**Side clamp for palletizing rows of bricks**

**Who and why**
- We build palletizing cells for brickworks. A four-axis robot takes a row of bricks off a conveyor and lays it on a pallet. It needs a side clamp that holds the row by the bricks' ends.

**Load**
- Ten bricks side by side, each 250 long, 120 wide, 65 high and 3.5 kg: 35 kg.
- Brick sizes to EN 771-1, T2 and R2.
- Short rows of one to nine bricks, lying anywhere in the clamp.
- Bricks 200 long, after a reset.

**Performance**
- Lift at 5 m/s². At a friction of 0.4, the row's grip is at least twice what is needed, and no brick slips.
- 40 mm total clearance over the row when open.
- A full row held within 1.5 s.
- A signal that the row is held.
- No dropped bricks if air or power fails, or at an emergency stop.

**Room and mass**
- No longer than the row, 1,200 mm.
- Rows already laid leave 30 mm free on one side, at brick height. The other side is open.
- Robot flange to lowest point: 500 mm at most.
- Clamp mass: 100 kg at most.

**Interfaces**
- Robot flange 14 thick: eight M12 clearance holes on a 140 circle, 80 centring recess, 10 dowel hole on the same circle, midway between two bolts.
- Filtered air at 7 bar from a DN 7.2 coupling; 24 V DC, 2 A; two 12-pin M23 connectors.

**Surroundings and service**
- Indoors, in brick dust.
- Worn gripping faces are changed without taking the clamp off the robot.

**Business**
- 12 a year.
- A middle-priced tool: cost matters, but a dropped row costs more.

## Design

**What the row asks for**

Lifting 35 kg at 5 m/s² takes 35 × (9.81 + 5) = 518 N. Two faces at a friction of 0.4 give 0.8 N of lift for each newton of grip, so I need 650 N to hold and 1,300 N for the twofold reserve. One brick needs 3.5 × 14.81 / 0.8 = 65 N. The hard part is that ten unequal bricks must each get their 65 N, and that a lone brick must not take the whole grip.

**One jaw moves**

Two moving jaws would keep the row under the wrist. But a pad and finger take 21.5 mm beside the bricks, and each jaw would open by another 20, so 41.5 mm would be needed where the laid rows leave 30. I fix the far jaw and turn it towards the laid rows; only the near jaw slides. The price is that the row hangs about 50 mm off the wrist axis, and that the robot must bring the far pads up to the row before closing.

The pads stand 299 mm apart when open. The longest T2 brick, 254, leaves 45 mm. A 200 mm brick is met after 99 mm of travel, so a 100 mm stroke would leave 1 mm for the squeeze. I take 125 mm.

**Air, pulling**

An electric drive would need a brake or a self-locking screw to keep the grip without power, and would have to follow up as the sponges settle. Air is there anyway and holds its force standing still. Two 40 mm cylinders with 16 mm rods at 6 bar would grip with 2,111 mm² × 0.6 × 0.95 = 1,203 N, a reserve of 1.86: too little. Two of 50 mm with 20 mm rods give 3,299 × 0.6 × 0.95 = 1,880 N and a reserve of 2.9.

The cylinders are ISO 15552 units. Their bodies sit on the far beam and their rods pull the near beam, so the force closes between the jaws and the near jaw carries no hose or lead. They lie beside the rails, not in a layer of their own: the flange is then 432 mm above the fingertips, where another 65 mm would use up all but 3 of the 500. With the rods 580 apart the near beam hardly bends: 188 × (10 + 130 + 250) = 73 N m at each rod.

**Ten fingers, each with its own give**

A stiff full-length pad would rest on the longest bricks. Each brick gets its own pair of fingers at 120 pitch, with a sponge behind a studded rubber tread. Under 188 N I estimate 4.1 mm of squeeze in each sponge. A brick 4.7 mm shorter than the rest should still get about 88 N, or 78 if the beams are 0.5 out of straight.

A finger is a 70 × 6 flat. A 65 mm brick standing level with the fingertips pushes 168.5 mm below the lower screws, where the countersinks leave a section modulus of about 280 mm³. The whole grip on one finger would make 1,880 × 168.5 / 280 = 1,130 MPa on the pulled face and over 1,300 on the other, against a yield of about 1,250 for spring steel at 44 HRC. Fingers 10 thick would add 10.6 kg and leave sponges and guides under the same force. So I limit the force: a proportional regulator gives 1 + 0.5 bar per brick counted into the row. One brick gets 1.5 bar, 470 N and 283 MPa. Mild steel would yield even at that, hence the spring steel.

**Guides and beams**

The bricks push 253.5 mm below the rods, which tips each carriage with 990 × 0.2535 = 251 N m. Size 25 rails with long carriages, rated at 848 N m static, leave a factor of 3.4. Five bricks at one end, at 3.5 bar, are worse: if the carriage at that end takes all the tipping, 293 N m, with its 173 of yaw, the factor falls to 1.8. At full stroke 4 mm remains between the near carriages' grease nipples and the far carriages.

The near beam is a 60 × 60 × 4 tube, stiff in twist. Its wall is too thin for M8, so a tapped 8 mm strip backs it. The far beam is a 65 × 65 × 8 angle, whose legs take the threads directly. An open angle twists, though, so a 3 mm plate closes it between the cylinders and makes that length about ten times stiffer. Two braces fix this beam to the frame.

The frame is two 50 × 60 tubes over two 40 × 40 cross tubes, with a 10 mm plate for the turned aluminium adapter. The adapter carries the 80 spigot, the dowel and the M12 threads.

**Making twelve a year**

At this number I use sawn sections, laser-cut plate and welding in S235, and mill the carriage seats after welding, when the distortion is over. Clevises are milled and pins turned. Only the treads earn a mould, a simple press tool for 240 a year. Cylinders, guides, valve, regulator, connectors and junction box are bought.

**Air and signals**

A 12 mm hose runs from the wrist to the regulator under the centre plate and on to a two-coil valve, which stays put without power. Pilot-operated check valves at the rod-side ports trap the grip if a hose fails. A differential pressure switch and a cylinder switch must agree before the robot lifts; a broken lead reads as no grip. The two main cables use different contacts, so crossed plugs close no circuit.

**Assembly and service**

The frame and beams are welded, machined and painted first. The left rail goes tight against its shoulder; the right one is tightened as the bare near beam runs along it. The far beam follows, with its carriages loose until both beams are parallel, then cylinders, fingers, valve, box and adapter. A worn pad set comes off with four M6 screws from outside the finger.

**Check against the brief**

- Full row of 35 kg: met, reserve 2.9 at a friction of 0.4; the friction itself is to be tested on dusty brick.
- Every brick held at T2 and R2: to be tested; the estimate is 78 to 88 N against 65. That is at 6 bar; the robot may lift at nine tenths of the set point, which takes off up to 19 N and could leave 59, so that threshold must be raised. The wider R1 spread is more than the pads take up.
- Short rows: to be tested. They depend on a right count: ten bricks counted as one would get 470 N where they need 650, and fall. The conveyor therefore needs a second sensor, which counts the row again and isn't in the model yet; the jaw may close only when both counts agree. Should the regulator stick open with two bricks at 7 bar, each finger sees 1,154 N and about 700 MPa, and holds. A single brick then could leave a finger bent, and anything up to six bricks at an end would load the guides past their rating. The robot's controller therefore takes a grip pressure more than 0.5 bar above the set point as a fault, sets down any bricks it carries and locks the clamp until fingers and guides have been checked. That limit is half of what a full row's 6 bar can rise on a 7 bar supply; a single brick reaches it at 2 bar, where its finger sees 627 N and 377 MPa.
- 200 mm bricks: to be tested. A single one at the short end of T2 takes 102.5 mm of travel and an estimated 17 of squeeze, which leaves only about 5 mm of stroke; if the pads give more, they need thicker plates behind them. The rear switch is slid along by hand.
- Clearance: met, 45 mm at the longest brick.
- Held within 1.5 s: to be tested; I expect about 0.8 s.
- Held signal, and hold after a failure: to be tested, including leakage.
- Length: met, 1,156 mm over the pads.
- Free side: met, 21.5 mm. The cylinders reach out further, but some 250 mm above the fingertips.
- Height: met, 432 mm. The junction box stands about 95 mm above the flange face, beside the wrist, and must be checked there.
- Mass: met, about 82 kg by my sum of the assemblies.
- Flange, current and connectors: met. Valve coil and regulator draw 7 W, about 0.3 A.
- Air at 7 bar: to be tested. The regulator needs all 7 bar at its inlet to give 6, so nothing is left for losses in the supply. The buyer has yet to say whether 7 bar can be kept up at that inlet; if not, a regulator that gives 6 bar from less must be chosen.
- Dust: to be tested. The carriages have end seals and the rods wipers, but there are no bellows.
- Changing gripping faces on the robot: met.
- Twelve a year: met, with one simple mould.
- Cost: not costed; bought parts and shop hours must be priced before release.

design.py (build123d, millimetres) builds the pieces and their assembly, and ends with product, the parts list, where each made piece names the folder of its shop programs. Its other words: bodies: what moves as one, the first standing still; joins: how the copies of a body hold; joints: a tree, each at 0 in the pose drawn; stops: copies that meet at the end of a range; cables: drawn only; order: each copy with the way it comes from, and how far; show: about six seconds of the product at work; stands: false if it is held, hung or bolted down; mounted: what a wall, door or bench holds; part_of: the larger machine; carries: the load of its use; yearly: how many are made in a year; spec: the ratings, loads, sizes and flows of such a product; drives: what moves each axis; tools: tool points with their payload. Part 1 of 3:

FILE: design.py
import math

from build123d import *


# A pneumatic side clamp for a row of ten bricks. X runs along the jaws and Y is the closing
# direction; the wrist axis is x = y = 0 and the fingertips are at z = 0. The jaw stands open.
# The wrist and its flange belong to the robot that carries the clamp; the flange bolts stand where they hold it.

CLEAR = {3: 3.4, 4: 4.5, 5: 5.5, 6: 6.6, 8: 9, 10: 11}  # clearance holes, ISO 273 medium
PITCH = {3: 0.5, 4: 0.7, 5: 0.8, 6: 1, 8: 1.25, 10: 1.5, 12: 1.75}
SINK_HEAD = 2.24  # head of an ISO 10642 screw, in diameters
WASHER = {4: (4.3, 9, 0.8), 5: (5.3, 10, 1), 6: (6.4, 12, 1.6), 8: (8.4, 16, 1.6)}  # bore, outside and thickness, ISO 7089
WASHER_T = {screw: sizes[2] for screw, sizes in WASHER.items()}
LEAD = 0.5  # lead-in chamfer
DRILL_POINT = 0.3  # length of a 118 degree point, in diameters
G14, G14_PITCH = 13.16, 1.337  # ISO 228 G1/4
G18, G18_PITCH = 9.73, 0.907  # ISO 228 G1/8
PORT_DEEP, STUD_L = 10, 7

# Fingers and pads. The fingers are spring steel at 44 HRC; the regulator keeps a short row from loading a few with the whole grip.
# Each pad is a studded tread on a sponge, so that unequal bricks share the grip.
FINGER_COUNT, FINGER_PITCH = 10, 120
FINGER_W, FINGER_H, FINGER_T, FINGER_R = 70, 242, 6, 1.5
FINGER_SCREW, FINGER_SCREW_Z, FINGER_SCREW_SQUARE = 8, 216, 30
PAD_W, PAD_H, PAD_T = 76, 95, 2.5
PAD_PLATE_T, PAD_PLATE_R = 3, 1
SPONGE_T = 10  # closed-cell sponge rubber, 20 kPa at a quarter's squeeze (ASTM D1056 2A1)
PAD_STACK = PAD_PLATE_T + SPONGE_T + PAD_T
PAD_SCREW, PAD_SCREW_X, PAD_SCREW_Z = 6, 38, 57
PAD_HOLE = 8
STUD_COLUMNS, STUD_ROWS, STUD_W, STUD_H = 8, 10, 6, 1
FINGER_XS = [(i - (FINGER_COUNT - 1) / 2) * FINGER_PITCH for i in range(FINGER_COUNT)]

# Guides: size 25 profile rails with long flanged carriages (as THK SHS25LC), each rated at 848 N m static in pitch and in yaw.
GUIDE_X, GUIDE_H = 360, 36
RAIL_W, RAIL_H, RAIL_WAIST = 23, 20, 16.6
RAIL_L, RAIL_Y, RAIL_LEAD = 380, 20, 1.5
RAIL_SCREW, RAIL_PITCH, RAIL_SCREWS = 6, 60, 7
RAIL_HOLE, RAIL_BORE, RAIL_BORE_DEEP = 7, 11, 9
CARRIAGE_W, CARRIAGE_BODY, CARRIAGE_FLANGE, CARRIAGE_GAP = 70, 47, 14, 5.5
CARRIAGE_L, CARRIAGE_BLOCK, CARRIAGE_SEAL = 109, 88, 4
SEAL_SCREW, SEAL_SCREW_X, SEAL_SCREW_Z = 3, 33, 16
CARRIAGE_SCREW, CARRIAGE_SCREW_X, CARRIAGE_SCREW_Y, CARRIAGE_HOLE = 6, 57, 45, 6.8  # M6 passes the core of the carriage's M8
CARRIAGE_BORE = 11  # DIN 974 room for the screws' heads in the block's flanks, so that it floats on loose screws
NIPPLE_D, NIPPLE_L, NIPPLE_Z = 6, 10, 30

# Jaw beams
BEAM_L = (FINGER_COUNT - 1) * FINGER_PITCH + FINGER_W
TUBE_WALL, TUBE_R = 4, 6
CAP_T = 3
FACING = 1  # milled off each seat after welding
NEAR_FACE, NEAR_W, NEAR_TOP = -140, 60, 249
NEAR_Y, NEAR_Z = NEAR_FACE + NEAR_W / 2, NEAR_TOP - NEAR_W / 2
BACKING_W, BACKING_T, BACKING_L, PLUG_WELD_D = 45, 8, 1140, 10
CARRIAGE_PAD_L, CARRIAGE_PAD_T, CARRIAGE_SHOULDER = 80, 3, 5
LEDGE_W, LEDGE_H = 20, 50
LEDGE_THREAD, LEDGE_DRILL = 12, 15  # depths of the blind holes
CARRIAGE_Z, NEAR_CARRIAGE_Y = NEAR_TOP + CARRIAGE_PAD_T, -94
FAR_FACE, FAR_W, FAR_T = 190, 65, 8
FAR_ROOT_R = 9  # EN 10056-1
STIFFENER_L, STIFFENER_W, STIFFENER_T = 490, 75, 3
STIFFENER_LEG, STIFFENER_CLIP = STIFFENER_W / math.sqrt(2), FAR_ROOT_R + 1  # the sides and the clipped corner of its caps
FAR_SEAT_W, FAR_SEAT_DEEP = 72, 0.5
FAR_TOP = CARRIAGE_Z + FAR_SEAT_DEEP
FAR_CARRIAGE_Y = 154

# The bricks, 250 x 120 x 65 and 3.5 kg each. A brick's share of 188 N squeezes its two sponges by 4.1 each and bends its two
# fingers by 0.9 each, which makes 19 N/mm. One that is 4.7 shorter than all the others (EN 771-1, range R2) still gets 88 N,
# or 78 where the beams are 0.5 out of straight; with a friction of 0.4, lifting it takes 65.
BRICK_L, GRIP_SQUEEZE = 250, 10
SINGLE_SQUEEZE = 17  # what pads and fingers give on a single brick
GRIP_TRAVEL = FAR_FACE - NEAR_FACE - 2 * PAD_STACK - BRICK_L

# Frame
FRAME_L, FRAME_W = 760, 325
LONG_W, LONG_H = 50, 60
LONG_WALL = 3
TUBE_BOSS_D, TUBE_BOSS_L, TUBE_BOSS_PLAY, SLEEVE_BORE, WELD_SINK = 12, 10, 0.2, 7, 16
CROSS_W, CROSS_L = 40, 390
SEAT_W, SEAT_T, SHOULDER_H = 28, 3, 3
RAIL_Z = CARRIAGE_Z + GUIDE_H
CROSS_Z = RAIL_Z + SEAT_T + CROSS_W / 2
LONG_Y, LONG_Z = (FRAME_W - LONG_W) / 2, CROSS_Z + (CROSS_W + LONG_H) / 2
FRAME_TOP = LONG_Z + LONG_H / 2
PLATE_W, PLATE_T = 240, 10
NOTCH_MOUTH, NOTCH_DEEP, NOTCH_ANGLE, NOTCH_R = 140, 15, 45, 20
STRIP_W, STRIP_T, STRIP_R, TAB_DROP = 28, 4, 4, 33
CLINCH_D, CLINCH_H, CLINCH_SHANK, CLINCH_SHANK_L = 11, 4, 8.7, 0.9  # self-clinching nut M6
BRACE_W, BRACE_T, BRACE_R, BRACE_Y = 48, 8, 10, 160
BRACE_H, BRACE_RUN, BRACE_FOOT, BRACE_ANGLE = 75, 40, 34, 45
BRACE_SCREW, BRACE_SCREW_X, BRACE_SCREW_Y = 8, 18, 26
BRACE_X = GUIDE_X + CROSS_W / 2 + BRACE_RUN

# Adapter; its top mates with the robot's flange, with spigot and dowel after ISO 9409-1
RIM_D, RIM_T, BOSS_D, ADAPTER_H = 235, 10, 186, 31
RELIEF_W, RELIEF_DEEP = 2.5, 1  # the groove at the foot of the boss
RIM_BOLT, RIM_CIRCLE, BOLTS, RIM_STUD_L = 10, 210, 8, 35
FLANGE_BOLT, FLANGE_CIRCLE, ROBOT_FLANGE_T = 12, 140, 14
SPIGOT_D, SPIGOT_H, SPIGOT_PLAY, ADAPTER_BORE = 80, 6, 0.03, 50
DOWEL_D, DOWEL_L, DOWEL_OUT, DOWEL_GRIP, DOWEL_SLIP, DOWEL_SLOT = 10, 20, 7, 0.03, 0.06, 2
ADAPTER_EDGE = 1
ADAPTER_Z = FRAME_TOP + PLATE_T

# Cylinders, ISO 15552, 50 x 125
CYLINDER_X, BORE, STROKE = 290, 50, 125
CYLINDER_E, CYLINDER_L, END_CAP_L, END_CAP_R = 65, 231, 28, 9
TIE_SQUARE, TIE_D, TIE_NUT_D, TIE_NUT_L, TIE_SHORT = 46.5, 8, 13, 23, 15
COLLAR_D, COLLAR_L, REAR_COLLAR_L, BARREL_D = 40, 27, 4, 55
FLUTE_SPAN, NEEDLE_D, NEEDLE_DEEP = 31, 7, 4
ROD_D, ROD_OUT, ROD_THREAD, ROD_PITCH, ROD_THREAD_L, ROD_FLATS = 20, 37, 16, 1.5, 32, 17
BARREL_SPIGOT, CUSHION_D, CUSHION_L, PISTON_BORE, AIRWAY = 5, 26, 18, 14, 6
PISTON_SEAL_W, PISTON_SEAL_ROOT, GUIDE_RING_W, GUIDE_RING_ROOT, MAGNET_ROOT = 5, 40, 8, 46, 38
BUSH_D, BUSH_L, WIPER_D, WIPER_L, WIPER_LIP = 23, 20, 28, 8, 1.5
PISTON_L = CYLINDER_L - 2 * (END_CAP_L + BARREL_SPIGOT) - STROKE
SET_PLAY = 1  # each way: a cylinder is lined up with its clevis before its screws are tightened
CYLINDER_Y, CYLINDER_Z = FAR_FACE - FAR_W, FAR_TOP + SET_PLAY + CYLINDER_E / 2
SHELF_W, SHELF_T, SHELF_OUT, SHELF_LAP, SHELF_SEAT_DEEP = 60, 12, 50, 40, 1.5
SHELF_Z = FAR_TOP - FAR_T
LUG_Z = SHELF_Z - SHELF_SEAT_DEEP
LUG_W, LUG_H, LUG_HOLE = CYLINDER_E, CYLINDER_Z - LUG_Z, TIE_D + 2 * SET_PLAY
LUG_T, LUG_L, LUG_FOOT, LUG_HEEL = 18, 48, 10, 7
FOOT_SCREW, FOOT_SCREW_X, FOOT_SCREW_Y = 8, 36, -29
SWITCH_L, SWITCH_X, SWITCH_Z, SWITCH_RANGE = 26, 9, 32, 16

# Rod eyes (ISO 12240-4, M16 x 1.5), clevises and pins
EYE_BORE, EYE_D, EYE_W, EYE_L, EYE_SHANK, EYE_THREAD_L = 16, 38, 15, 64, 22, 28
BALL_D, BALL_W = 28.6, 21
CLEVIS_W, CLEVIS_L, CLEVIS_BASE, CLEVIS_CORNER, CLEVIS_BLEND = 68, 54, 10, 4, 4
CLEVIS_GAP, CLEVIS_FORK, CLEVIS_R = BALL_W + 2 * SET_PLAY, 41, 15
CLEVIS_SCREW, CLEVIS_SCREW_X, CLEVIS_SCREW_Y, CLEVIS_BORE, CLEVIS_BORE_DEEP = 6, 54, 34, 11, 6
CLEVIS_H = CYLINDER_Z - CARRIAGE_Z
CLEVIS_PAD_L = 2 * (GUIDE_X - CYLINDER_X) - CARRIAGE_W  # it butts against the carriage's pad
PIN_PLAY, PIN_FLOAT, PIN_HEAD_D, PIN_HEAD_H, PIN_END = 0.04, 0.3, 20, 3, 3
GROOVE_D, GROOVE_W, CLIP_D, CLIP_T, CLIP_GAP = 12, 1.35, 23, 1.3, 10.2  # DIN 6799 size 12

# C-rails
C_W, C_H, C_T, C_SLOT, C_L = 35, 18, 2, 17, 300
C_SCREW, C_NUT_T, C_NUT_PLAY = 6, 6, 0.4
CHANNEL_NUT, VALVE_RAIL_NUT = (C_W - 2 * C_T - C_NUT_PLAY, 32), (C_H - 2 * C_T - C_NUT_PLAY, 20)
TIE_HOLE, STRAP_W, STRAP_T = 6, 4.8, 1.3
VALVE_RAIL_X, VALVE_RAIL_Y = 177, 10
RAIL_TIE_Y, RAIL_TIE_UP = 128, 8
HOSE_D, HOSE_Y, HOSE_TIE_SPAN = 12, -102, 14

# Valve and air fittings
VALVE_Y, VALVE_L, VALVE_W, VALVE_BELOW, VALVE_ABOVE = -28, 105, 35, 15, 29
VALVE_COVER, VALVE_PILOT, COIL_L, COIL_W, COIL_Z = 12, 14, 29, 22, 5
PLUG_H, PLUG_OUTLET_Z, PLUG_OUTLET_L = 28, 38, 9
EXHAUST_Y, VALVE_SCREW_Y = 28, 42
OUTLET_Y, SPOOL_D, SPOOL_Z, SPOOL_SHIFT = 14, 11, 10, 7
VALVE_X, VALVE_Z = VALVE_RAIL_X + C_H / 2, FRAME_TOP + C_W / 2
ELBOW_H, ELBOW_REACH, ELBOW_D = 17, 32, 19
AIR_TUBE_D, PILOT_TUBE_D = 8, 4
TEE_H, TEE_REACH = 17, 25
GAUGE_TEE_H, GAUGE_Z, GAUGE_REACH, GAUGE_DEEP, GAUGE_STUD_L, GAUGE_FITTING_L = 30, 13, 15, 8, 6, 17
PRESSURE_SWITCH_L, PRESSURE_LEAD_Z, PRESSURE_LEAD_OUT = 48, 28, 14
BANJO_H, BANJO_PILOT_H, BANJO_REACH, BANJO_PILOT_REACH = 14, 28, 27, 20

# Proportional pressure regulator, in the supply hose under the centre plate
REGULATOR_W, REGULATOR_L, REGULATOR_H, REGULATOR_BLOCK = 50, 95, 42, 50
REGULATOR_Y, REGULATOR_NOSE, REGULATOR_DROP = -84, 14, 15  # the ports' axis: its place, behind the front end, under the plate
REGULATOR_STUD, REGULATOR_STUD_L, REGULATOR_STUD_IN, REGULATOR_STUD_X, REGULATOR_STUD_Y = 6, 60, 9, 34, 24
HOSE_FITTING_D, HOSE_FITTING_L, HOSE_FITTING_COLLAR, HOSE_FITTING_DEEP, HOSE_FITTING_BORE = 20, 26, 3, 23, 8.5
M12_THREAD, M12_PITCH, M12_OUT, M12_GRIP, M12_BORE, M12_KEY = 12, 1, 12, 8, 8.4, 1.4  # A-coded connector, IEC 61076-2-101
M12_Y, M12_PLUG_D, M12_PLUG_L = 62, 15, 42

# Junction box, size 10B connectors and glands
BOX_X, BOX_Y, BOX_W, BOX_L, BOX_H, BOX_T, BOX_R = -247, 15, 140, 186, 95, 1.5, 5
BOX_RAIL_SPAN, BOX_SCREW_Y = 102, 100
NECK_W, NECK_L, NECK_H, NECK_RIM, GASKET_SQUEEZE = 126, 168, 113, 4, 1.3
LID_W, LID_L, LID_H, LID_TOP = 138, 180, 17, 117
LID_SCREW, LID_SCREW_X, LID_SCREW_Y, DIMPLE_D, DIMPLE_DEEP = 5, 104, 146, 12, 3
LID_SEAT = LID_TOP - DIMPLE_DEEP
BOX_Z = FRAME_TOP + C_H
BOX_RAIL_XS = [BOX_X - BOX_RAIL_SPAN / 2, BOX_X + BOX_RAIL_SPAN / 2]
SOCKET_X, SOCKET_Z = 4, 69
SOCKET_FLANGE_W, SOCKET_FLANGE_T, SOCKET_W, SOCKET_L, SOCKET_H = 93, 4, 72, 43, 29
SOCKET_SCREW, SOCKET_SCREW_X, SOCKET_SCREW_Y = 4, 83, 32
SOCKET_GASKET_T, SOCKET_GAP = 1, 0.8  # free and squeezed
INSERT_W, INSERT_L, PLUG_INSERT_H, CONTACT_PITCH, CONTACT_ROWS = 63, 35, 12, 7, 12
HOOD_H, HOOD_ENTRY_Z, HOOD_ENTRY_OUT, HOOD_ENTRY_TILT = 60, 28, 44, 16
PIVOT_Z, PEG_Z, PEG_D, LEVER_T, BARB = 17, 36, 6, 1.5, 0.4
COVER_W, COVER_L, COVER_T, COVER_UP, COVER_OUT = 78, 46, 15, 32, 36
BIG_GLAND_L, BIG_GLAND_THREAD, MAIN_CABLE_D = 72, 32, 11
GLAND_THREAD, GLAND_H, GLAND_BORE, GLAND_Z, GLAND_PITCH = 12, 21, 7, 31, 30
FLOOR_GLAND_Y, GLAND_RING_T, GLAND_GAP = 68, 1.25, 1  # the sealing ring free and squeezed
REGULATOR_GLAND_X = 23
DIN_W, DIN_H, DIN_CROWN, DIN_T, DIN_L, DIN_SCREW_Y = 35, 7.5, 27, 1, 100, 84  # EN 60715 top-hat rail
TERMINALS, TERMINAL_PITCH, TERMINAL_W, TERMINAL_H, TERMINAL_WIRE_Z = 10, 5.2, 48, 40, 20
LEAD_D, SENSOR_LEAD_D, WIRE_D = 6, 4, 2

# Where the robot's wrist holds the hose and the two cables
COUPLING_AT, COUPLING_L = (-210, -20, 746), 82
WRIST_PLUGS_AT, WRIST_PLUG_L = [(-215, 14, 780), (-183, 14, 780)], 55
CABLE_TIE_AT, CABLE_TIE_WAY = (-267, -46, 617), (2, 5, 8)

UP = (Align.CENTER, Align.CENTER, Align.MIN)
DOWN = (Align.CENTER, Align.CENTER, Align.MAX)
SIDES = (-1, 1)


def grid(across, along, x=0, y=0):
    """The four corners of a hole pattern."""
    return [(x + i * across / 2, y + j * along / 2) for i in SIDES for j in SIDES]


def ring(circle, count, start=0):
    """Evenly spaced places on a bolt circle."""
    angles = [math.radians(start + 360 * i / count) for i in range(count)]
    return [(circle / 2 * math.cos(a), circle / 2 * math.sin(a)) for a in angles]


FINGER_HOLES = grid(FINGER_SCREW_SQUARE, FINGER_SCREW_SQUARE, y=FINGER_SCREW_Z)
PAD_HOLES = grid(PAD_SCREW_X, PAD_SCREW_Z, y=PAD_H / 2)
BEAM_HOLES = [(x + dx, z) for x in FINGER_XS for dx, z in FINGER_HOLES]
RAIL_HOLES = [(0, (i - (RAIL_SCREWS - 1) / 2) * RAIL_PITCH) for i in range(RAIL_SCREWS)]
CARRIAGE_HOLES = grid(CARRIAGE_SCREW_X, CARRIAGE_SCREW_Y)
SEAL_SEATS = [Location((side * SEAL_SCREW_X / 2, CARRIAGE_L / 2, SEAL_SCREW_Z), (-90, 0, 0)) for side in SIDES]
CLEVIS_HOLES = grid(CLEVIS_SCREW_X, CLEVIS_SCREW_Y)
PLUG_WELDS = [(x, FINGER_SCREW_Z) for x in FINGER_XS]
NEAR_TOP_HOLES = [
    *[(side * GUIDE_X + x, NEAR_CARRIAGE_Y - NEAR_Y + y) for side in SIDES for x, y in CARRIAGE_HOLES if y < 0],
    *[(side * CYLINDER_X + x, y) for side in SIDES for x, y in CLEVIS_HOLES],
]
LEDGE_HOLES = [(x, NEAR_CARRIAGE_Y - NEAR_FACE - NEAR_W + y) for x, y in CARRIAGE_HOLES if y > 0]
FAR_CARRIAGE_HOLES = [(side * GUIDE_X + x, FAR_CARRIAGE_Y - FAR_FACE + y) for side in SIDES for x, y in CARRIAGE_HOLES]
BRACE_HOLES = [(BRACE_SCREW_X, side * BRACE_SCREW_Y / 2) for side in SIDES]
FAR_BRACE_HOLES = [(side * (BRACE_X + x), BRACE_Y - FAR_FACE + y) for side in SIDES for x, y in BRACE_HOLES]
TIE_HOLES = grid(TIE_SQUARE, TIE_SQUARE)
LUG_HOLES = [(side * TIE_SQUARE / 2, -TIE_SQUARE / 2) for side in SIDES]
FOOT_HOLES = [(side * FOOT_SCREW_X / 2, FOOT_SCREW_Y) for side in SIDES]
GAUGE_PORT = Location((0, GAUGE_REACH, GAUGE_Z), (-90, 0, 0))
PRESSURE_LEAD = Location((0, -PRESSURE_LEAD_OUT, PRESSURE_LEAD_Z), (90, 0, 0))
RIM_HOLES = ring(RIM_CIRCLE, BOLTS)
FLANGE_HOLES = ring(FLANGE_CIRCLE, BOLTS, 180 / BOLTS)
DOWEL_HOLE = (FLANGE_CIRCLE / 2, 0)
REGULATOR_HOLES = [(side * REGULATOR_STUD_X / 2, REGULATOR_STUD_Y) for side in SIDES]
PLATE_STUD_HOLES = [(x, REGULATOR_Y + y) for x, y in REGULATOR_HOLES]
REGULATOR_PORTS = [Location((side * REGULATOR_W / 2, 0, -REGULATOR_DROP), (0, 90 * side, 0)) for side in SIDES]
REGULATOR_EXHAUST = Location((0, 0, -REGULATOR_H), (180, 0, 0))
REGULATOR_SOCKET = Location((-REGULATOR_W / 2 - M12_OUT, M12_Y, -REGULATOR_H / 2), (0, -90, 0))
C_RAIL_YS = [-LONG_Y, LONG_Y]
LONG_TUBE_HOLES = [*[(x, 0) for x in BOX_RAIL_XS], (VALVE_RAIL_X, VALVE_RAIL_Y)]
HOSE_TIE_HOLES = [(0, HOSE_Y + side * HOSE_TIE_SPAN / 2) for side in SIDES]
RAIL_TIE_HOLES = [(-RAIL_TIE_UP, side * RAIL_TIE_Y) for side in SIDES]
BOX_HOLES = grid(BOX_RAIL_SPAN, BOX_SCREW_Y)
LID_HOLES = grid(LID_SCREW_X, LID_SCREW_Y)
SOCKET_HOLES = grid(SOCKET_SCREW_X, SOCKET_SCREW_Y)
CONTACTS = [(i * CONTACT_PITCH, side * CONTACT_ROWS / 2) for side in SIDES for i in range(-2, 3)]
TERMINAL_YS = [(i - (TERMINALS - 1) / 2) * TERMINAL_PITCH for i in range(TERMINALS)]
SOCKET_SEATS = [Location((SOCKET_X, side * BOX_L / 2, SOCKET_Z), (90, 90 + 90 * side, 0)) for side in SIDES]
FLOOR_GLANDS = [(0, -FLOOR_GLAND_Y), (0, FLOOR_GLAND_Y), (REGULATOR_GLAND_X, -FLOOR_GLAND_Y)]
GLAND_SEATS = [Location((BOX_W / 2, i * GLAND_PITCH, GLAND_Z), (0, 90, 0)) for i in (-1, 0, 1)] + [Location((x, y, 0), (180, 0, 0)) for x, y in FLOOR_GLANDS]
HOOD_ENTRY = Location((0, 0, HOOD_ENTRY_Z), (0, 90 - HOOD_ENTRY_TILT, 0)) * Pos(0, 0, HOOD_ENTRY_OUT)


# ---------------------------------------------------------------- frame


def tube_section(width, height, wall, plane):
    with BuildSketch(plane) as section:
        RectangleRounded(width, height, TUBE_R)
        RectangleRounded(width - 2 * wall, height - 2 * wall, TUBE_R - wall, mode=Mode.SUBTRACT)
    return section.sketch


def make_long_tube():
    hole = (TUBE_BOSS_D + TUBE_BOSS_PLAY) / 2
    with BuildPart() as tube:
        extrude(tube_section(LONG_W, LONG_H, LONG_WALL, Plane.YZ), amount=FRAME_L / 2 - CAP_T, both=True)
        with Locations(*[(x, y, LONG_H / 2) for x, y in LONG_TUBE_HOLES], Location((VALVE_RAIL_X, VALVE_RAIL_Y, -LONG_H / 2), (180, 0, 0))):
            CounterSinkHole(hole, WELD_SINK / 2, 2 * LONG_WALL, 90)  # the weld fills the countersink and is dressed flush
    return tube.part


def make_tube_boss():
    """Welded in flush, it gives a box rail's screw its thread; its hole vents the tube while that is welded."""
    with BuildPart() as boss:
        Cylinder(TUBE_BOSS_D / 2, TUBE_BOSS_L, align=DOWN)
        Hole(C_SCREW / 2)
    return boss.part


def make_tube_sleeve():
    """Welded in flush, it carries the pull of a valve rail's screw through the tube."""
    with BuildPart() as sleeve:
        Cylinder(TUBE_BOSS_D / 2, LONG_H)
        Hole(SLEEVE_BORE / 2)
    return sleeve.part


def make_frame_cap():
    with BuildPart() as cap:
        with BuildSketch():
            RectangleRounded(LONG_H, LONG_W, TUBE_R)
        extrude(amount=CAP_T)
    return cap.part


def make_cross_tube():
    with BuildPart() as tube:
        extrude(tube_section(CROSS_W, CROSS_W, TUBE_WALL, Plane.XZ), amount=CROSS_L / 2, both=True)
        with Locations(Plane.XY.offset(-CROSS_W / 2).reverse()), Locations(*RAIL_HOLES):
            Hole(RAIL_HOLE / 2, 2 * TUBE_WALL)
    return tube.part


def make_rail_seat():
    """The left rail lies against this seat's shoulder."""
    with BuildPart() as seat:
        Box(SEAT_W, RAIL_L, SEAT_T + SHOULDER_H, align=UP)
        with Locations((RAIL_W / 2, 0, SEAT_T)):
            Box(SEAT_W, RAIL_L, SHOULDER_H, align=(Align.MAX, Align.CENTER, Align.MIN), mode=Mode.SUBTRACT)
        with Locations(*RAIL_HOLES):
            Hole(RAIL_HOLE / 2)
    return seat.part


def make_plain_seat():
    """The right rail floats on this seat, and is tightened while the near beam is run along it."""
    with BuildPart() as seat:
        Box(SEAT_W, RAIL_L, SEAT_T, align=UP)
        with Locations(*RAIL_HOLES):
            Hole(RAIL_HOLE / 2)
    return seat.part


def make_centre_plate():
    floor = NOTCH_MOUTH - 2 * NOTCH_DEEP / math.tan(math.radians(NOTCH_ANGLE))
    with BuildPart() as plate:
        with BuildSketch() as outline:
            Rectangle(PLATE_W, FRAME_W)
            for side in SIDES:
                edge, inner = side * FRAME_W / 2, side * (FRAME_W / 2 - NOTCH_DEEP)
                Polygon((side * NOTCH_MOUTH / 2, edge), (-side * NOTCH_MOUTH / 2, edge), (-side * floor / 2, inner), (side * floor / 2, inner), align=None, mode=Mode.SUBTRACT)
            fillet([v for v in outline.vertices() if abs(v.X) < floor / 2 + 1], NOTCH_R)
        extrude(amount=PLATE_T)
        with Locations((0, 0, PLATE_T)):
            CounterSinkHole(SPIGOT_D / 2, SPIGOT_D / 2 + LEAD, counter_sink_angle=90)  # H7
            with Locations(*RIM_HOLES):
                Hole(RIM_BOLT / 2)
            with Locations(*PLATE_STUD_HOLES):
                Hole(REGULATOR_STUD / 2)  # under the adapter
        with BuildSketch(), Locations(DOWEL_HOLE):  # a slot, so that the dowel only clocks what the spigot centres
            SlotCenterToCenter(DOWEL_SLOT, DOWEL_D + DOWEL_SLIP)
        extrude(amount=PLATE_T, mode=Mode.SUBTRACT)
        chamfer(plate.faces().sort_by(Axis.Z)[-1].inner_wires().sort_by_distance((*DOWEL_HOLE, PLATE_T))[0].edges(), LEAD)
    return plate.part


def make_brace():
    rise, mitre = BRACE_RUN * math.tan(math.radians(BRACE_ANGLE)), BRACE_T * math.tan(math.radians(BRACE_ANGLE / 2))
    under = [(BRACE_FOOT, 0), (0, 0), (-BRACE_RUN, rise), (-BRACE_RUN, BRACE_H)]
    over = [(BRACE_FOOT, BRACE_T), (mitre, BRACE_T), (BRACE_T - BRACE_RUN, rise + mitre), (BRACE_T - BRACE_RUN, BRACE_H)]
    with BuildPart() as brace:
        with BuildSketch(Plane.XZ):
            with BuildLine():
                FilletPolyline(*under, radius=BRACE_R + BRACE_T)
                FilletPolyline(*over, radius=BRACE_R)
                Line(under[0], over[0])
                Line(under[-1], over[-1])
            make_face()
        extrude(amount=BRACE_W / 2, both=True)
        with Locations(*[(x, y, BRACE_T) for x, y in BRACE_HOLES]):
            CounterSinkHole(CLEAR[BRACE_SCREW] / 2, SINK_HEAD * BRACE_SCREW / 2, counter_sink_angle=90)
    return brace.part


def make_stop_strip():
    """Carries the nuts of the rail's screws; its bent end keeps the carriage on the rail."""
    tab = -CROSS_L / 2 - STRIP_R
    under = [(RAIL_L / 2, 0), (tab, 0), (tab, -TAB_DROP)]
    over = [(RAIL_L / 2, STRIP_T), (tab - STRIP_T, STRIP_T), (tab - STRIP_T, -TAB_DROP)]
    with BuildPart() as strip:
        with BuildSketch(Plane.YZ):
            with BuildLine():
                FilletPolyline(*under, radius=STRIP_R)
                FilletPolyline(*over, radius=STRIP_R + STRIP_T)
                Line(under[0], over[0])
                Line(under[-1], over[-1])
            make_face()
        extrude(amount=STRIP_W / 2, both=True)
        with Locations(*RAIL_HOLES):
            Hole(CLINCH_SHANK / 2)
    return strip.part


def make_adapter():
    spigot = (SPIGOT_D - SPIGOT_PLAY) / 2
    with BuildPart() as adapter:
        Cylinder(RIM_D / 2, RIM_T, align=UP)
        Cylinder(BOSS_D / 2, ADAPTER_H, align=UP)
        with Locations((0, 0, -SPIGOT_H)):
            Cylinder(spigot, ADAPTER_H + 2 * SPIGOT_H, align=UP)
        Hole(ADAPTER_BORE / 2)
        levels = adapter.edges().filter_by(GeomType.CIRCLE).group_by(Axis.Z)
        chamfer([*levels[0], *levels[-1], *(level.sort_by(SortBy.RADIUS)[-1] for level in levels[1:-1])], ADAPTER_EDGE)
        with BuildSketch(Plane.XY.offset(RIM_T)):
            Circle(BOSS_D / 2)
            Circle(BOSS_D / 2 - RELIEF_DEEP, mode=Mode.SUBTRACT)
        extrude(amount=RELIEF_W, mode=Mode.SUBTRACT)
        with Locations(*RIM_HOLES):
            Hole(CLEAR[RIM_BOLT] / 2)
        with Locations(*FLANGE_HOLES):
            Hole(FLANGE_BOLT / 2)
        with Locations((*DOWEL_HOLE, ADAPTER_H)):
            CounterSinkHole((DOWEL_D - DOWEL_GRIP) / 2, DOWEL_D / 2 + LEAD, counter_sink_angle=90)  # reamed tight for both dowels
    return adapter.part


def c_section():
    with BuildSketch(Plane.XZ) as section:
        with Locations((0, C_H / 2)):
            RectangleRounded(C_W, C_H, C_T)
            Rectangle(C_W - 2 * C_T, C_H - 2 * C_T, mode=Mode.SUBTRACT)
        with Locations((0, C_H)):
            Rectangle(C_SLOT, 2 * C_T, mode=Mode.SUBTRACT)
    return section.sketch


def make_box_rail():
    with BuildPart() as rail:
        extrude(c_section(), amount=C_L / 2, both=True)
        with Locations(*[(0, y) for y in C_RAIL_YS]):
            Hole(CLEAR[C_SCREW] / 2)
        with Locations(*HOSE_TIE_HOLES):
            Hole(TIE_HOLE / 2)
    return rail.part


def make_valve_rail():
    with BuildPart() as rail:
        extrude(c_section(), amount=C_L / 2, both=True)
        with Locations(*[Location((C_W / 2, y, C_H / 2), (0, 90, 0)) for y in C_RAIL_YS]):
            Hole(CLEAR[C_SCREW] / 2, 2 * C_T)
        with Locations(*RAIL_TIE_HOLES):
            Hole(TIE_HOLE / 2, 2 * C_T)
    return rail.part


# ---------------------------------------------------------------- jaws


def make_near_beam():
    with BuildPart() as beam:
        extrude(tube_section(NEAR_W, NEAR_W, TUBE_WALL, Plane.YZ), amount=BEAM_L / 2 - CAP_T, both=True)
        with Locations(Plane.XZ.offset(NEAR_W / 2)):
            with Locations(*[(x, z - NEAR_Z) for x, z in BEAM_HOLES]):
                Hole(CLEAR[FINGER_SCREW] / 2, 2 * TUBE_WALL)
            with Locations(*[(x, z - NEAR_Z) for x, z in PLUG_WELDS]):
                Hole(PLUG_WELD_D / 2, 2 * TUBE_WALL)  # a plug weld under each finger holds the backing strip, and is dressed flush
        with Locations(*[(x, y, NEAR_W / 2) for x, y in NEAR_TOP_HOLES]):
            Hole(CARRIAGE_SCREW / 2, 2 * TUBE_WALL)
    return beam.part


def make_beam_cap():
    with BuildPart() as cap:
        with BuildSketch():
            RectangleRounded(NEAR_W, NEAR_W, TUBE_R)
        extrude(amount=CAP_T)
    return cap.part


def make_backing_strip():
    with BuildPart() as strip:
        with BuildSketch(Plane.YZ), Locations((0, BACKING_T / 2)):
            SlotOverall(BACKING_W, BACKING_T)  # a flat with half-round edges, which clears the floor and the corner of an EN 10219 tube
        extrude(amount=BACKING_L / 2, both=True)
        with Locations(*[(x, z - FINGER_SCREW_Z) for x, z in BEAM_HOLES]):
            Hole(FINGER_SCREW / 2)
    return strip.part


def make_carriage_pad():
    """The carriage lies against its shoulder. Both pads are milled in one set-up, so that the near beam gauges the rails' spacing."""
    with BuildPart() as pad:
        with Locations((CARRIAGE_SHOULDER / 2, 0)):
            Box(CARRIAGE_W + CARRIAGE_SHOULDER, CARRIAGE_PAD_L, CARRIAGE_PAD_T + SHOULDER_H, align=UP)
        with Locations((0, 0, CARRIAGE_PAD_T)):
            Box(CARRIAGE_W, CARRIAGE_PAD_L, SHOULDER_H, align=UP, mode=Mode.SUBTRACT)
        with Locations(*CARRIAGE_HOLES):
            Hole(CARRIAGE_SCREW / 2)
    return pad.part


def make_carriage_ledge():
    """Welded all round behind the beam, it bears the pad's overhang and takes the carriage's rear screws.
    It reaches down to the tube's lower corner, so that the grip doesn't flex the thin rear wall."""
    core = CARRIAGE_SCREW - PITCH[CARRIAGE_SCREW]
    with BuildPart() as ledge:
        Box(CARRIAGE_W, LEDGE_W, LEDGE_H, align=(Align.CENTER, Align.MIN, Align.MAX))
        with Locations(*LEDGE_HOLES):
            CounterBoreHole(core / 2, CARRIAGE_SCREW / 2, LEDGE_THREAD, LEDGE_DRILL)
            with Locations((0, 0, -LEDGE_DRILL)):
                Cone(0, core / 2, DRILL_POINT * core, align=DOWN, mode=Mode.SUBTRACT)
    return ledge.part


def make_clevis_pad():
    """Lies flat on the beam; its welds fill the gaps over the tube's corners."""
    with BuildPart() as pad:
        Box(CLEVIS_PAD_L, NEAR_W, CARRIAGE_PAD_T, align=UP)
        with Locations(*CLEVIS_HOLES):
            Hole(CLEVIS_SCREW / 2)
    return pad.part


def make_far_beam():
    """A rolled angle, built about its heel. The carriages' rear holes are tapped on through the radius at its root."""
    with BuildPart() as beam:
        with BuildSketch(Plane.YZ):  # without the radii at root and toes
            Rectangle(FAR_W, FAR_T, align=Align.MAX)
            Rectangle(FAR_T, FAR_W, align=Align.MAX)
        extrude(amount=BEAM_L / 2, both=True)
        with Locations(*[(side * GUIDE_X, -FAR_W / 2) for side in SIDES]):
            Box(FAR_SEAT_W, FAR_W, FAR_SEAT_DEEP, align=DOWN, mode=Mode.SUBTRACT)
        with Locations(*FAR_CARRIAGE_HOLES):
            Hole(CARRIAGE_SCREW / 2)
        with Locations(*FAR_BRACE_HOLES):
            Hole(BRACE_SCREW / 2)
        with Locations(Plane.XZ), Locations(*[(x, z - FAR_TOP) for x, z in BEAM_HOLES]):
            Hole(FINGER_SCREW / 2)
    return beam.part


def make_stiffener():
    """Closes the angle between the shelves, which would else twist and let the middle bricks go slack."""
    with BuildPart() as stiffener:
        Box(STIFFENER_L, STIFFENER_W, STIFFENER_T, align=UP)
    return stiffener.part


def make_stiffener_cap():
    """Shuts an end of the stiffened length and spreads its torque into both legs; built about the angle's inner corner.
    The clipped corner clears the root radius and vents the hollow."""
    with BuildPart() as cap:
        with BuildSketch():
            Polygon((STIFFENER_CLIP, 0), (STIFFENER_LEG, 0), (0, STIFFENER_LEG), (0, STIFFENER_CLIP), align=None)
        extrude(amount=CAP_T)
    return cap.part


def make_lug_shelf():
    """Lapped under the angle's flange and welded along the toe and both sides, where the grip makes under 10 MPa; built about the toe's lower edge.
    Its seat and shoulder are milled with the carriage seats, and so lay the cylinder parallel to the rails."""
    with BuildPart() as shelf:
        with Locations((0, SHELF_LAP)):
            Box(SHELF_W, SHELF_OUT + SHELF_LAP, SHELF_T, align=(Align.CENTER, Align.MAX, Align.MAX))
        with Locations((0, -LUG_HEEL)):
            Box(SHELF_W, SHELF_OUT, SHELF_SEAT_DEEP, align=(Align.CENTER, Align.MAX, Align.MAX), mode=Mode.SUBTRACT)
        with Locations(*FOOT_HOLES):
            Hole(CLEAR[FOOT_SCREW] / 2)
    return shelf.part


def make_cylinder_lug():
    """A milled foot that clears the collar of an ISO 15552 cylinder and takes its two lower screws; gripping presses the cylinder against it.
    Its heel bears on the shelf's shoulder and leaves room for the weld along the toe."""
    with BuildPart() as lug:
        with BuildSketch(Plane.YZ):
            with Locations((-LUG_HEEL, 0)):
                Rectangle(LUG_L - LUG_HEEL, LUG_FOOT, align=(Align.MAX, Align.MIN))
            with Locations((0, LUG_FOOT)):
                Rectangle(LUG_T, LUG_H - LUG_FOOT, align=(Align.MAX, Align.MIN))
        extrude(amount=LUG_W / 2, both=True)
        with Locations(Location((0, -LUG_T, LUG_H), (90, 0, 0))):
            Hole(COLLAR_D / 2 + SET_PLAY)
            with Locations(*LUG_HOLES):
                Hole(LUG_HOLE / 2)
        with Locations(*FOOT_HOLES):
            Hole(FOOT_SCREW / 2)
    return lug.part


def make_finger():
    with BuildPart() as finger:
        Box(FINGER_W, FINGER_H, FINGER_T, align=(Align.CENTER, Align.MIN, Align.MIN))
        fillet(finger.edges().filter_by(Axis.Y), FINGER_R)  # a round-edged spring flat
        for screw, holes in ((FINGER_SCREW, FINGER_HOLES), (PAD_SCREW, PAD_HOLES)):
            with Locations(*[(x, y, FINGER_T) for x, y in holes]):
                CounterSinkHole(CLEAR[screw] / 2, SINK_HEAD * screw / 2, counter_sink_angle=90)
    return finger.part


def make_pad_plate():
    with BuildPart() as plate:
        with BuildSketch():
            RectangleRounded(PAD_W, PAD_H, PAD_PLATE_R, align=(Align.CENTER, Align.MIN))
        extrude(amount=PAD_PLATE_T)
        with Locations(*PAD_HOLES):
            Hole(PAD_SCREW / 2)
    return plate.part


def make_pad_sponge():
    with BuildPart() as sponge:
        with BuildSketch():
            RectangleRounded(PAD_W, PAD_H, PAD_PLATE_R, align=(Align.CENTER, Align.MIN))
        extrude(amount=SPONGE_T)
        with Locations(*PAD_HOLES):
            Hole(PAD_HOLE / 2)
    return sponge.part


def make_pad():
    with BuildPart() as pad:
        with BuildSketch():
            RectangleRounded(PAD_W, PAD_H, PAD_PLATE_R, align=(Align.CENTER, Align.MIN))
        extrude(amount=PAD_T - STUD_H)
        with BuildSketch(Plane.XY.offset(PAD_T - STUD_H)):
            with Locations((0, PAD_H / 2)), GridLocations(PAD_W / STUD_COLUMNS, PAD_H / STUD_ROWS, STUD_COLUMNS, STUD_ROWS):
                Rectangle(STUD_W, STUD_W)
        extrude(amount=STUD_H)
        with Locations(*PAD_HOLES):
            Hole(PAD_HOLE / 2)
    return pad.part


def clevis_shoulder():
    """Where a lug's flank, rising from the end of the base, meets its round top."""
    run, rise = CLEVIS_L / 2, CLEVIS_BASE - CLEVIS_H
    angle = math.atan2(rise, run) + math.acos(CLEVIS_R / math.hypot(run, rise))
    return CLEVIS_R * math.cos(angle), CLEVIS_H + CLEVIS_R * math.sin(angle)


def make_clevis():
    y, z = clevis_shoulder()
    with BuildPart() as clevis:
        with BuildSketch():
            RectangleRounded(CLEVIS_W, CLEVIS_L, CLEVIS_CORNER)
        extrude(amount=CLEVIS_BASE)
        with BuildSketch(Plane.YZ):
            with BuildLine():
                Polyline((-y, z), (-CLEVIS_L / 2, CLEVIS_BASE), (CLEVIS_L / 2, CLEVIS_BASE), (y, z))
                ThreePointArc((y, z), (0, CLEVIS_H + CLEVIS_R), (-y, z))
            make_face()
        extrude(amount=CLEVIS_FORK / 2, both=True)
        with BuildSketch(Plane.XZ), Locations((0, CLEVIS_BASE)):
            RectangleRounded(CLEVIS_GAP, CLEVIS_H + CLEVIS_R, CLEVIS_BLEND, align=(Align.CENTER, Align.MIN))
        extrude(amount=CLEVIS_L / 2, both=True, mode=Mode.SUBTRACT)
        with Locations(*[(x, y, CLEVIS_BASE) for x, y in CLEVIS_HOLES]):
            CounterBoreHole(CLEAR[CLEVIS_SCREW] / 2, CLEVIS_BORE / 2, CLEVIS_BORE_DEEP)
        with Locations(Location((CLEVIS_FORK / 2, 0, CLEVIS_H), (0, 90, 0))):
            CounterSinkHole(EYE_BORE / 2, EYE_BORE / 2 + LEAD, counter_sink_angle=90)  # H7
    return clevis.part


def make_clevis_pin():
    groove = CLEVIS_FORK + PIN_FLOAT
    with BuildPart() as pin:
        Cylinder(PIN_HEAD_D / 2, PIN_HEAD_H, align=DOWN)
        Cylinder((EYE_BORE - PIN_PLAY) / 2, groove + GROOVE_W + PIN_END, align=UP)
        ends = pin.edges().filter_by(GeomType.CIRCLE).sort_by(Axis.Z)
        chamfer([ends[0], ends[-1]], LEAD)
        with BuildSketch(Plane.XY.offset(groove)):
            Circle(EYE_BORE / 2)
            Circle(GROOVE_D / 2, mode=Mode.SUBTRACT)
        extrude(amount=GROOVE_W, mode=Mode.SUBTRACT)
    return pin.part

# ---------------------------------------------------------------- bought: fasteners

KEY = {4: 3, 6: 5, 8: 6}
SMALL_KEY = {6: 4, 8: 5}
SPANNER = {4: 7, 6: 10, 10: 16, 12: 18, 16: 24}
HEX_HEAD_H = {10: 6.4, 12: 7.5}
CAP_HEAD_D = {4: 7, 6: 10, 8: 13}
NUT_H = {4: 3.2, 6: 5.2, 10: 8.4, 16: 8}
PAN_HEAD = {3: (5.6, 2.4), 4: (8, 3.1), 5: (9.5, 3.7)}
BUTTON_HEAD_D, BUTTON_HEAD_H = 10.5, 3.3


def hexagon(flats, height, z=0):
    """A hexagon with its corners turned off."""
    corner = flats / math.sqrt(3)
    with BuildPart() as body:
        with Locations((0, 0, z)):
            Cylinder(corner + 0.01, height, align=UP)
        chamfer(body.edges().filter_by(GeomType.CIRCLE), (corner - flats / 2) * 0.6)
        with BuildSketch(Plane.XY.offset(z)):
            RegularPolygon(corner, 6)
        extrude(amount=height, mode=Mode.INTERSECT)
    return body.part


def shank(d, length):
    with BuildPart() as body:
        Cylinder(d / 2, length, align=DOWN)
        chamfer(body.edges().sort_by(Axis.Z)[0], d / 12)
    return body.part


def make_countersunk_screw(d, length):
    head = SINK_HEAD * d / 2
    with BuildPart() as screw:
        add(shank(d, length))
        Cone(d / 2, head, head - d / 2, align=DOWN)
        with BuildSketch():
            RegularPolygon(SMALL_KEY[d] / 2, 6, major_radius=False)
        extrude(amount=-0.44 * d, mode=Mode.SUBTRACT)
    return screw.part


def make_cap_screw(d, length):
    with BuildPart() as screw:
        add(shank(d, length))
        Cylinder(CAP_HEAD_D[d] / 2, d, align=UP)
        chamfer(screw.edges().sort_by(Axis.Z)[-1], d / 10)
        with BuildSketch(Plane.XY.offset(d)):
            RegularPolygon(KEY[d] / 2, 6, major_radius=False)
        extrude(amount=-0.55 * d, mode=Mode.SUBTRACT)
    return screw.part


def make_button_screw(length):
    with BuildPart() as screw:
        with BuildSketch(Plane.XZ):
            with BuildLine():
                Polyline((2.5, BUTTON_HEAD_H), (0, BUTTON_HEAD_H), (0, 0), (BUTTON_HEAD_D / 2, 0), (BUTTON_HEAD_D / 2, 0.5))
                RadiusArc((BUTTON_HEAD_D / 2, 0.5), (2.5, BUTTON_HEAD_H), -6)
            make_face()
        revolve(axis=Axis.Z)
        add(shank(C_SCREW, length))
        with BuildSketch(Plane.XY.offset(BUTTON_HEAD_H)):
            RegularPolygon(SMALL_KEY[C_SCREW] / 2, 6, major_radius=False)
        extrude(amount=-2, mode=Mode.SUBTRACT)
    return screw.part


def make_pan_screw(d, length):
    across, high = PAN_HEAD[d]
    with BuildPart() as screw:
        Cylinder(across / 2, high, align=UP)
        fillet(screw.edges().sort_by(Axis.Z)[-1], 0.55 * high)
        add(shank(d, length))
        with Locations((0, 0, high)):
            Box(d, d / 5, high / 2, align=DOWN, mode=Mode.SUBTRACT)
            Box(d / 5, d, high / 2, align=DOWN, mode=Mode.SUBTRACT)
    return screw.part


def make_hex_bolt(d, length):
    with BuildPart() as bolt:
        add(hexagon(SPANNER[d], HEX_HEAD_H[d]))
        add(shank(d, length))
    return bolt.part


def make_stud(d, length):
    with BuildPart() as stud:
        add(shank(d, length))
        with BuildSketch():
            RegularPolygon(d / 4, 6, major_radius=False)
        extrude(amount=-0.6 * d, mode=Mode.SUBTRACT)
    return stud.part


def make_threaded_rod(d, length):
    with BuildPart() as rod:
        Cylinder(d / 2, length, align=DOWN)
        chamfer(rod.edges().filter_by(GeomType.CIRCLE), LEAD)
    return rod.part


def make_nut(d):
    with BuildPart() as nut:
        add(hexagon(SPANNER[d], NUT_H[d]))
        Hole(d / 2)
    return nut.part


def make_channel_nut(across, length, tongue):
    """The rail's walls keep it from turning; a tongue fills the slot under what is screwed on. Its screw reaches it even on the rail's floor."""
    with BuildPart() as nut:
        with BuildSketch():
            RectangleRounded(across, length, 1)
        extrude(amount=-C_NUT_T)
        if tongue:
            Box(C_SLOT - C_NUT_PLAY, length, C_T - C_NUT_PLAY / 2, align=UP)
        Hole(C_SCREW / 2)
    return nut.part


def make_clinch_nut():
    with BuildPart() as nut:
        Cylinder(CLINCH_D / 2, CLINCH_H, align=UP)
        Cylinder(CLINCH_SHANK / 2, CLINCH_SHANK_L, align=DOWN)
        Hole(RAIL_SCREW / 2)
    return nut.part


def make_washer(bore, outside, thickness):
    with BuildPart() as washer:
        Cylinder(outside / 2, thickness, align=UP)
        Hole(bore / 2)
    return washer.part


def make_dowel():
    with BuildPart() as dowel:
        Cylinder(DOWEL_D / 2, DOWEL_L, align=UP)
        chamfer(dowel.edges().filter_by(GeomType.CIRCLE), 1)
    return dowel.part


def make_retaining_clip():
    with BuildPart() as clip:
        with BuildSketch():
            Circle(CLIP_D / 2)
            Circle(GROOVE_D / 2, mode=Mode.SUBTRACT)
            Rectangle(CLIP_D, CLIP_GAP, align=(Align.MIN, Align.CENTER), mode=Mode.SUBTRACT)
        extrude(amount=CLIP_T)
    return clip.part


def make_cable_tie(width, height, corner):
    """Drawn shut round a bundle of that size, its tail cut off."""
    with BuildPart() as tie:
        with BuildSketch():
            RectangleRounded(width + 2 * STRAP_T, height + 2 * STRAP_T, corner + STRAP_T)
            RectangleRounded(width, height, corner, mode=Mode.SUBTRACT)
        extrude(amount=STRAP_W / 2, both=True)
        with Locations((-width / 2 - STRAP_T / 2, 0)):
            Box(5.6, 7, 8, align=(Align.MAX, Align.CENTER, Align.CENTER))
    return tie.part


# ---------------------------------------------------------------- bought: guides


def rail_section(play):
    half, waist = RAIL_W / 2 + play, RAIL_WAIST / 2 + play
    flank = [(half, -play), (half, 0.45 * RAIL_H), (waist, 0.58 * RAIL_H), (waist, 0.68 * RAIL_H), (half, 0.8 * RAIL_H), (half, RAIL_H - 1 + play), (half - 1, RAIL_H + play)]
    with BuildSketch(Plane.XZ) as section:
        Polygon(*flank, *[(-x, z) for x, z in reversed(flank)], align=None)
    return section.sketch


def make_guide_rail():
    with BuildPart() as rail:
        Box(RAIL_W, RAIL_L, RAIL_H, align=UP)
        chamfer([*rail.edges().filter_by(Axis.Z), *rail.edges().filter_by(Axis.X).group_by(Axis.Z)[-1]], RAIL_LEAD)  # leads the carriages on
        extrude(rail_section(0), amount=RAIL_L / 2, both=True, mode=Mode.INTERSECT)
        with Locations(*[(x, y, RAIL_H) for x, y in RAIL_HOLES]):
            CounterBoreHole(RAIL_HOLE / 2, RAIL_BORE / 2, RAIL_BORE_DEEP)
    return rail.part


def make_carriage():
    with BuildPart() as carriage:
        with Locations((0, 0, GUIDE_H)):
            Box(CARRIAGE_W, CARRIAGE_BLOCK, CARRIAGE_FLANGE, align=DOWN)
            chamfer(carriage.edges().filter_by(Axis.Y), LEAD)
            Box(CARRIAGE_BODY, CARRIAGE_BLOCK, GUIDE_H - CARRIAGE_GAP, align=DOWN)
        with Locations((0, 0, CARRIAGE_GAP)):  # the caps in which the balls turn round
            Box(CARRIAGE_BODY - 1, CARRIAGE_L - 2 * CARRIAGE_SEAL, GUIDE_H - CARRIAGE_GAP - 1, align=UP)
        extrude(rail_section(0.04), amount=CARRIAGE_L / 2, both=True, mode=Mode.SUBTRACT)
        with Locations(Plane.XY.reverse()), Locations(*CARRIAGE_HOLES):
            CounterBoreHole(CARRIAGE_HOLE / 2, CARRIAGE_BORE / 2, GUIDE_H - CARRIAGE_FLANGE)
        with Locations(Location((0, CARRIAGE_L / 2 - CARRIAGE_SEAL, NIPPLE_Z), (-90, 0, 0))):  # the grease nipple
            Cylinder(NIPPLE_D / 2 - 1, CARRIAGE_SEAL + NIPPLE_L, align=UP)
            with Locations((0, 0, CARRIAGE_SEAL + NIPPLE_L)):
                Cylinder(NIPPLE_D / 2, 4, align=DOWN)
        with Locations(Rot(0, 0, 0), Rot(0, 0, 180)), Locations(*SEAL_SEATS):
            Hole(SEAL_SCREW / 2, 3 * CARRIAGE_SEAL)
    return carriage.part


def make_carriage_seal():
    with BuildPart() as seal:
        with Locations((0, (CARRIAGE_L - CARRIAGE_SEAL) / 2, CARRIAGE_GAP)):
            Box(CARRIAGE_BODY - 1, CARRIAGE_SEAL, GUIDE_H - CARRIAGE_GAP - 1, align=UP)
        chamfer(seal.edges().filter_by(Axis.Y), 1.5)
        extrude(rail_section(0.1), amount=CARRIAGE_L / 2, both=True, mode=Mode.SUBTRACT)
        with Locations(*SEAL_SEATS):
            Hole(CLEAR[SEAL_SCREW] / 2)
        with Locations(Location((0, CARRIAGE_L / 2, NIPPLE_Z), (-90, 0, 0))):
            Hole(NIPPLE_D / 2 + 0.2)
    return seal.part


# ---------------------------------------------------------------- bought: cylinders
# The front face lies on z = 0, the rod points to +z and the ports face +x.


def make_end_cap(collar, rod):
    inner = -END_CAP_L - BARREL_SPIGOT
    with BuildPart() as cap:
        with BuildSketch():
            RectangleRounded(CYLINDER_E, CYLINDER_E, END_CAP_R)
            with PolarLocations(CYLINDER_E / 2, 4), GridLocations(1, FLUTE_SPAN, 1, 2):
                Circle(2, mode=Mode.SUBTRACT)
        extrude(amount=-END_CAP_L)
        Cylinder(BORE / 2 - 0.02, -inner, align=DOWN)
        Cylinder(COLLAR_D / 2, collar, align=UP)
        chamfer(cap.edges().sort_by(Axis.Z)[-1], 1)
        with BuildSketch(), PolarLocations(26, 4):
            RectangleRounded(6, 20, 2)
        extrude(amount=-4, mode=Mode.SUBTRACT)
        with Locations(*TIE_HOLES):
            CounterBoreHole(TIE_D / 2 + 0.1, TIE_NUT_D / 2 + 0.1, TIE_NUT_L + 1)
        with Locations((0, 0, inner)):
            Cylinder(CUSHION_D / 2 + 0.2, CUSHION_L + 4, align=UP, mode=Mode.SUBTRACT)
        with Locations(Location((CYLINDER_E / 2, 0, -END_CAP_L / 2), (0, 90, 0))):
            CounterBoreHole(AIRWAY / 2, G14 / 2, PORT_DEEP, CYLINDER_E / 2 - ROD_D / 2)
        with Locations(Location((CYLINDER_E / 2, FLUTE_SPAN / 2, -END_CAP_L / 2), (0, 90, 0))):  # the sunk cushion needle, beside the port
            Cylinder(NEEDLE_D / 2, NEEDLE_DEEP, align=DOWN, mode=Mode.SUBTRACT)
            Box(NEEDLE_D - 2, 1, NEEDLE_DEEP + 1, align=DOWN, mode=Mode.SUBTRACT)
        if rod:
            with Locations((0, 0, collar)):
                Hole(BUSH_D / 2, WIPER_LIP + WIPER_L + BUSH_L)
            with Locations((0, 0, collar - WIPER_LIP)):
                Cylinder(WIPER_D / 2, WIPER_L, align=DOWN, mode=Mode.SUBTRACT)
            Hole(ROD_D / 2 + 0.5)
    return cap.part


def make_sleeve(outside, inside, length):
    """Barrel, bush, wiper and the piston's rings."""
    with BuildPart() as sleeve:
        Cylinder(outside / 2, length)
        Hole(inside / 2)
    return sleeve.part


def make_tie_rod():
    with BuildPart() as rod:
        Cylinder(TIE_D / 2, CYLINDER_L - 2 * TIE_SHORT)
        chamfer(rod.edges().filter_by(GeomType.CIRCLE), LEAD)
    return rod.part


def make_tie_nut():
    """A sleeve nut: the tie rod goes in at one end and a mounting screw at the other."""
    with BuildPart() as nut:
        Cylinder(TIE_NUT_D / 2, TIE_NUT_L, align=UP)
        chamfer(nut.edges().sort_by(Axis.Z)[-1], LEAD)
        Hole(TIE_D / 2)
    return nut.part


def make_piston():
    with BuildPart() as piston:
        Cylinder(CUSHION_D / 2, PISTON_L + 2 * CUSHION_L)
        chamfer(piston.edges().filter_by(GeomType.CIRCLE), 1.5)
        Cylinder(BORE / 2 - 0.5, PISTON_L - 0.2)
        with BuildSketch(Plane.XZ):
            with Locations((MAGNET_ROOT / 2, 0)):
                Rectangle(BORE, GUIDE_RING_W, align=(Align.MIN, Align.CENTER))
            with Locations(*[(PISTON_SEAL_ROOT / 2, side * PISTON_L / 3) for side in SIDES]):
                Rectangle(BORE, PISTON_SEAL_W, align=(Align.MIN, Align.CENTER))
        revolve(axis=Axis.Z, mode=Mode.SUBTRACT)
        Hole(PISTON_BORE / 2)
    return piston.part


def make_piston_rod():
    """Built about the middle of its piston."""
    hub, shoulder = PISTON_L / 2 + CUSHION_L, PISTON_L / 2 + STROKE + BARREL_SPIGOT + END_CAP_L + ROD_OUT
    with BuildPart() as rod:
        with Locations((0, 0, shoulder)):
            Cylinder(ROD_THREAD / 2, ROD_THREAD_L, align=UP)
            chamfer(rod.edges().sort_by(Axis.Z)[-1], 1)
            Cylinder(ROD_D / 2, shoulder - hub, align=DOWN)
            with Locations((ROD_FLATS, 0), (-ROD_FLATS, 0)):
                Box(ROD_FLATS, ROD_D, 7, align=DOWN, mode=Mode.SUBTRACT)
        Cylinder(PISTON_BORE / 2, 2 * hub)
    return rod.part


def make_rod_eye():
    """Built about its ball, with the bore along x and the shank along -z."""
    with BuildPart() as eye:
        Cylinder(EYE_D / 2, EYE_W, rotation=(0, 90, 0))
        fillet(eye.edges().filter_by(GeomType.CIRCLE), 2)
        with Locations((0, 0, -EYE_L)):
            Cylinder(EYE_SHANK / 2 - 0.5, EYE_L - EYE_D / 2 + 3, align=UP)
        add(hexagon(EYE_SHANK, 8, -EYE_L))
        with Locations((0, 0, -EYE_L)):
            Cylinder(ROD_THREAD / 2, EYE_THREAD_L, align=UP, mode=Mode.SUBTRACT)
        Sphere(BALL_D / 2 + 0.03, rotation=(0, 90, 0), mode=Mode.SUBTRACT)
    return eye.part


def make_rod_eye_ball():
    with BuildPart() as ball:
        Sphere(BALL_D / 2)
        Box(EYE_D, EYE_D, BALL_W, mode=Mode.INTERSECT)
        Hole(EYE_BORE / 2)
    return ball.part


def make_cylinder_switch():
    """A reed switch in the clamp that holds it on a tie rod, built about the cylinder's axis."""
    rod = TIE_SQUARE / 2
    with BuildPart() as switch:
        with BuildSketch():
            with Locations((SWITCH_X, SWITCH_Z)):
                RectangleRounded(10, 9, 1)
            with Locations((rod - 2, rod + 3)):
                RectangleRounded(19, 14, 2)
            Circle(BARREL_D / 2 + 0.1, mode=Mode.SUBTRACT)
            with Locations((rod, rod)):
                Circle(TIE_D / 2, mode=Mode.SUBTRACT)
                Rectangle(TIE_D, 2 * TIE_D, align=(Align.CENTER, Align.MAX), mode=Mode.SUBTRACT)
        extrude(amount=SWITCH_L / 2, both=True)
        with Locations((SWITCH_X, SWITCH_Z, -SWITCH_L / 2)):
            Hole(SENSOR_LEAD_D / 2 + 0.2, 6)
    return switch.part


# ---------------------------------------------------------------- bought: air
# A fitting seats on z = 0 with its thread pointing to -z.


def fitting_stud():
    with BuildPart() as stud:
        add(hexagon(17, 5.5))
        add(shank(G14, STUD_L))
    return stud.part


def make_banjo(pilot_side):
    """A swivelling flow control, with the main tube toward +y and the pilot tube to either side."""
    with BuildPart() as banjo:
        add(fitting_stud())
        with Locations((0, 0, 5.5)):
            Cylinder(9, BANJO_PILOT_H, align=UP)
            Cylinder(2, BANJO_PILOT_H + 6, align=UP)
        with Locations((0, 0, BANJO_PILOT_H + 9)):
            Cylinder(5.5, 6, align=UP)
        for height, reach, tube, side in ((BANJO_H, BANJO_REACH, AIR_TUBE_D, 1), (BANJO_PILOT_H, BANJO_PILOT_REACH, PILOT_TUBE_D, pilot_side)):
            with Locations(Location((0, side * reach, height), (-90 * side, 0, 0))):
                Cylinder(tube / 2 + 3, reach, align=DOWN)
                CounterBoreHole(tube / 2 - 1, tube / 2 + 0.1, reach - 10, reach)
        Hole(AIRWAY / 2, BANJO_PILOT_H + 2)
    return banjo.part


def make_outlet_tee():
    """A swivelling branch tee."""
    with BuildPart() as tee:
        add(fitting_stud())
        Cylinder(7, TEE_H, align=UP)
        with Locations((0, 0, TEE_H)):
            Cylinder(7.5, 2 * TEE_REACH, rotation=(0, 90, 0))
        with Locations(*[Location((side * TEE_REACH, 0, TEE_H), (0, 90 * side, 0)) for side in SIDES]):
            CounterBoreHole(AIRWAY / 2, AIR_TUBE_D / 2 + 0.1, 16, TEE_REACH)
        Hole(AIRWAY / 2 - 0.2, TEE_H)
    return tee.part


def make_gauge_tee():
    """Stands between a cylinder's port and its flow control, so that its swivelling branch sees the cylinder's own pressure."""
    with BuildPart() as tee:
        add(fitting_stud())
        Cylinder(8, GAUGE_TEE_H, align=UP)
        add(hexagon(17, 8, GAUGE_TEE_H - 8))
        with Locations(GAUGE_PORT):
            Cylinder(7, GAUGE_REACH, align=DOWN)
            CounterBoreHole(2, G18 / 2, GAUGE_DEEP, GAUGE_REACH)
        with Locations((0, 0, GAUGE_TEE_H)):
            CounterBoreHole(AIRWAY / 2, G14 / 2, PORT_DEEP)
    return tee.part


def make_gauge_fitting():
    with BuildPart() as fitting:
        Cylinder(4.9, GAUGE_FITTING_L, align=UP)
        add(hexagon(13, 5))
        add(shank(G18, GAUGE_STUD_L))
        with Locations((0, 0, GAUGE_FITTING_L)):
            CounterBoreHole(1.5, PILOT_TUBE_D / 2 + 0.1, 15)
    return fitting.part
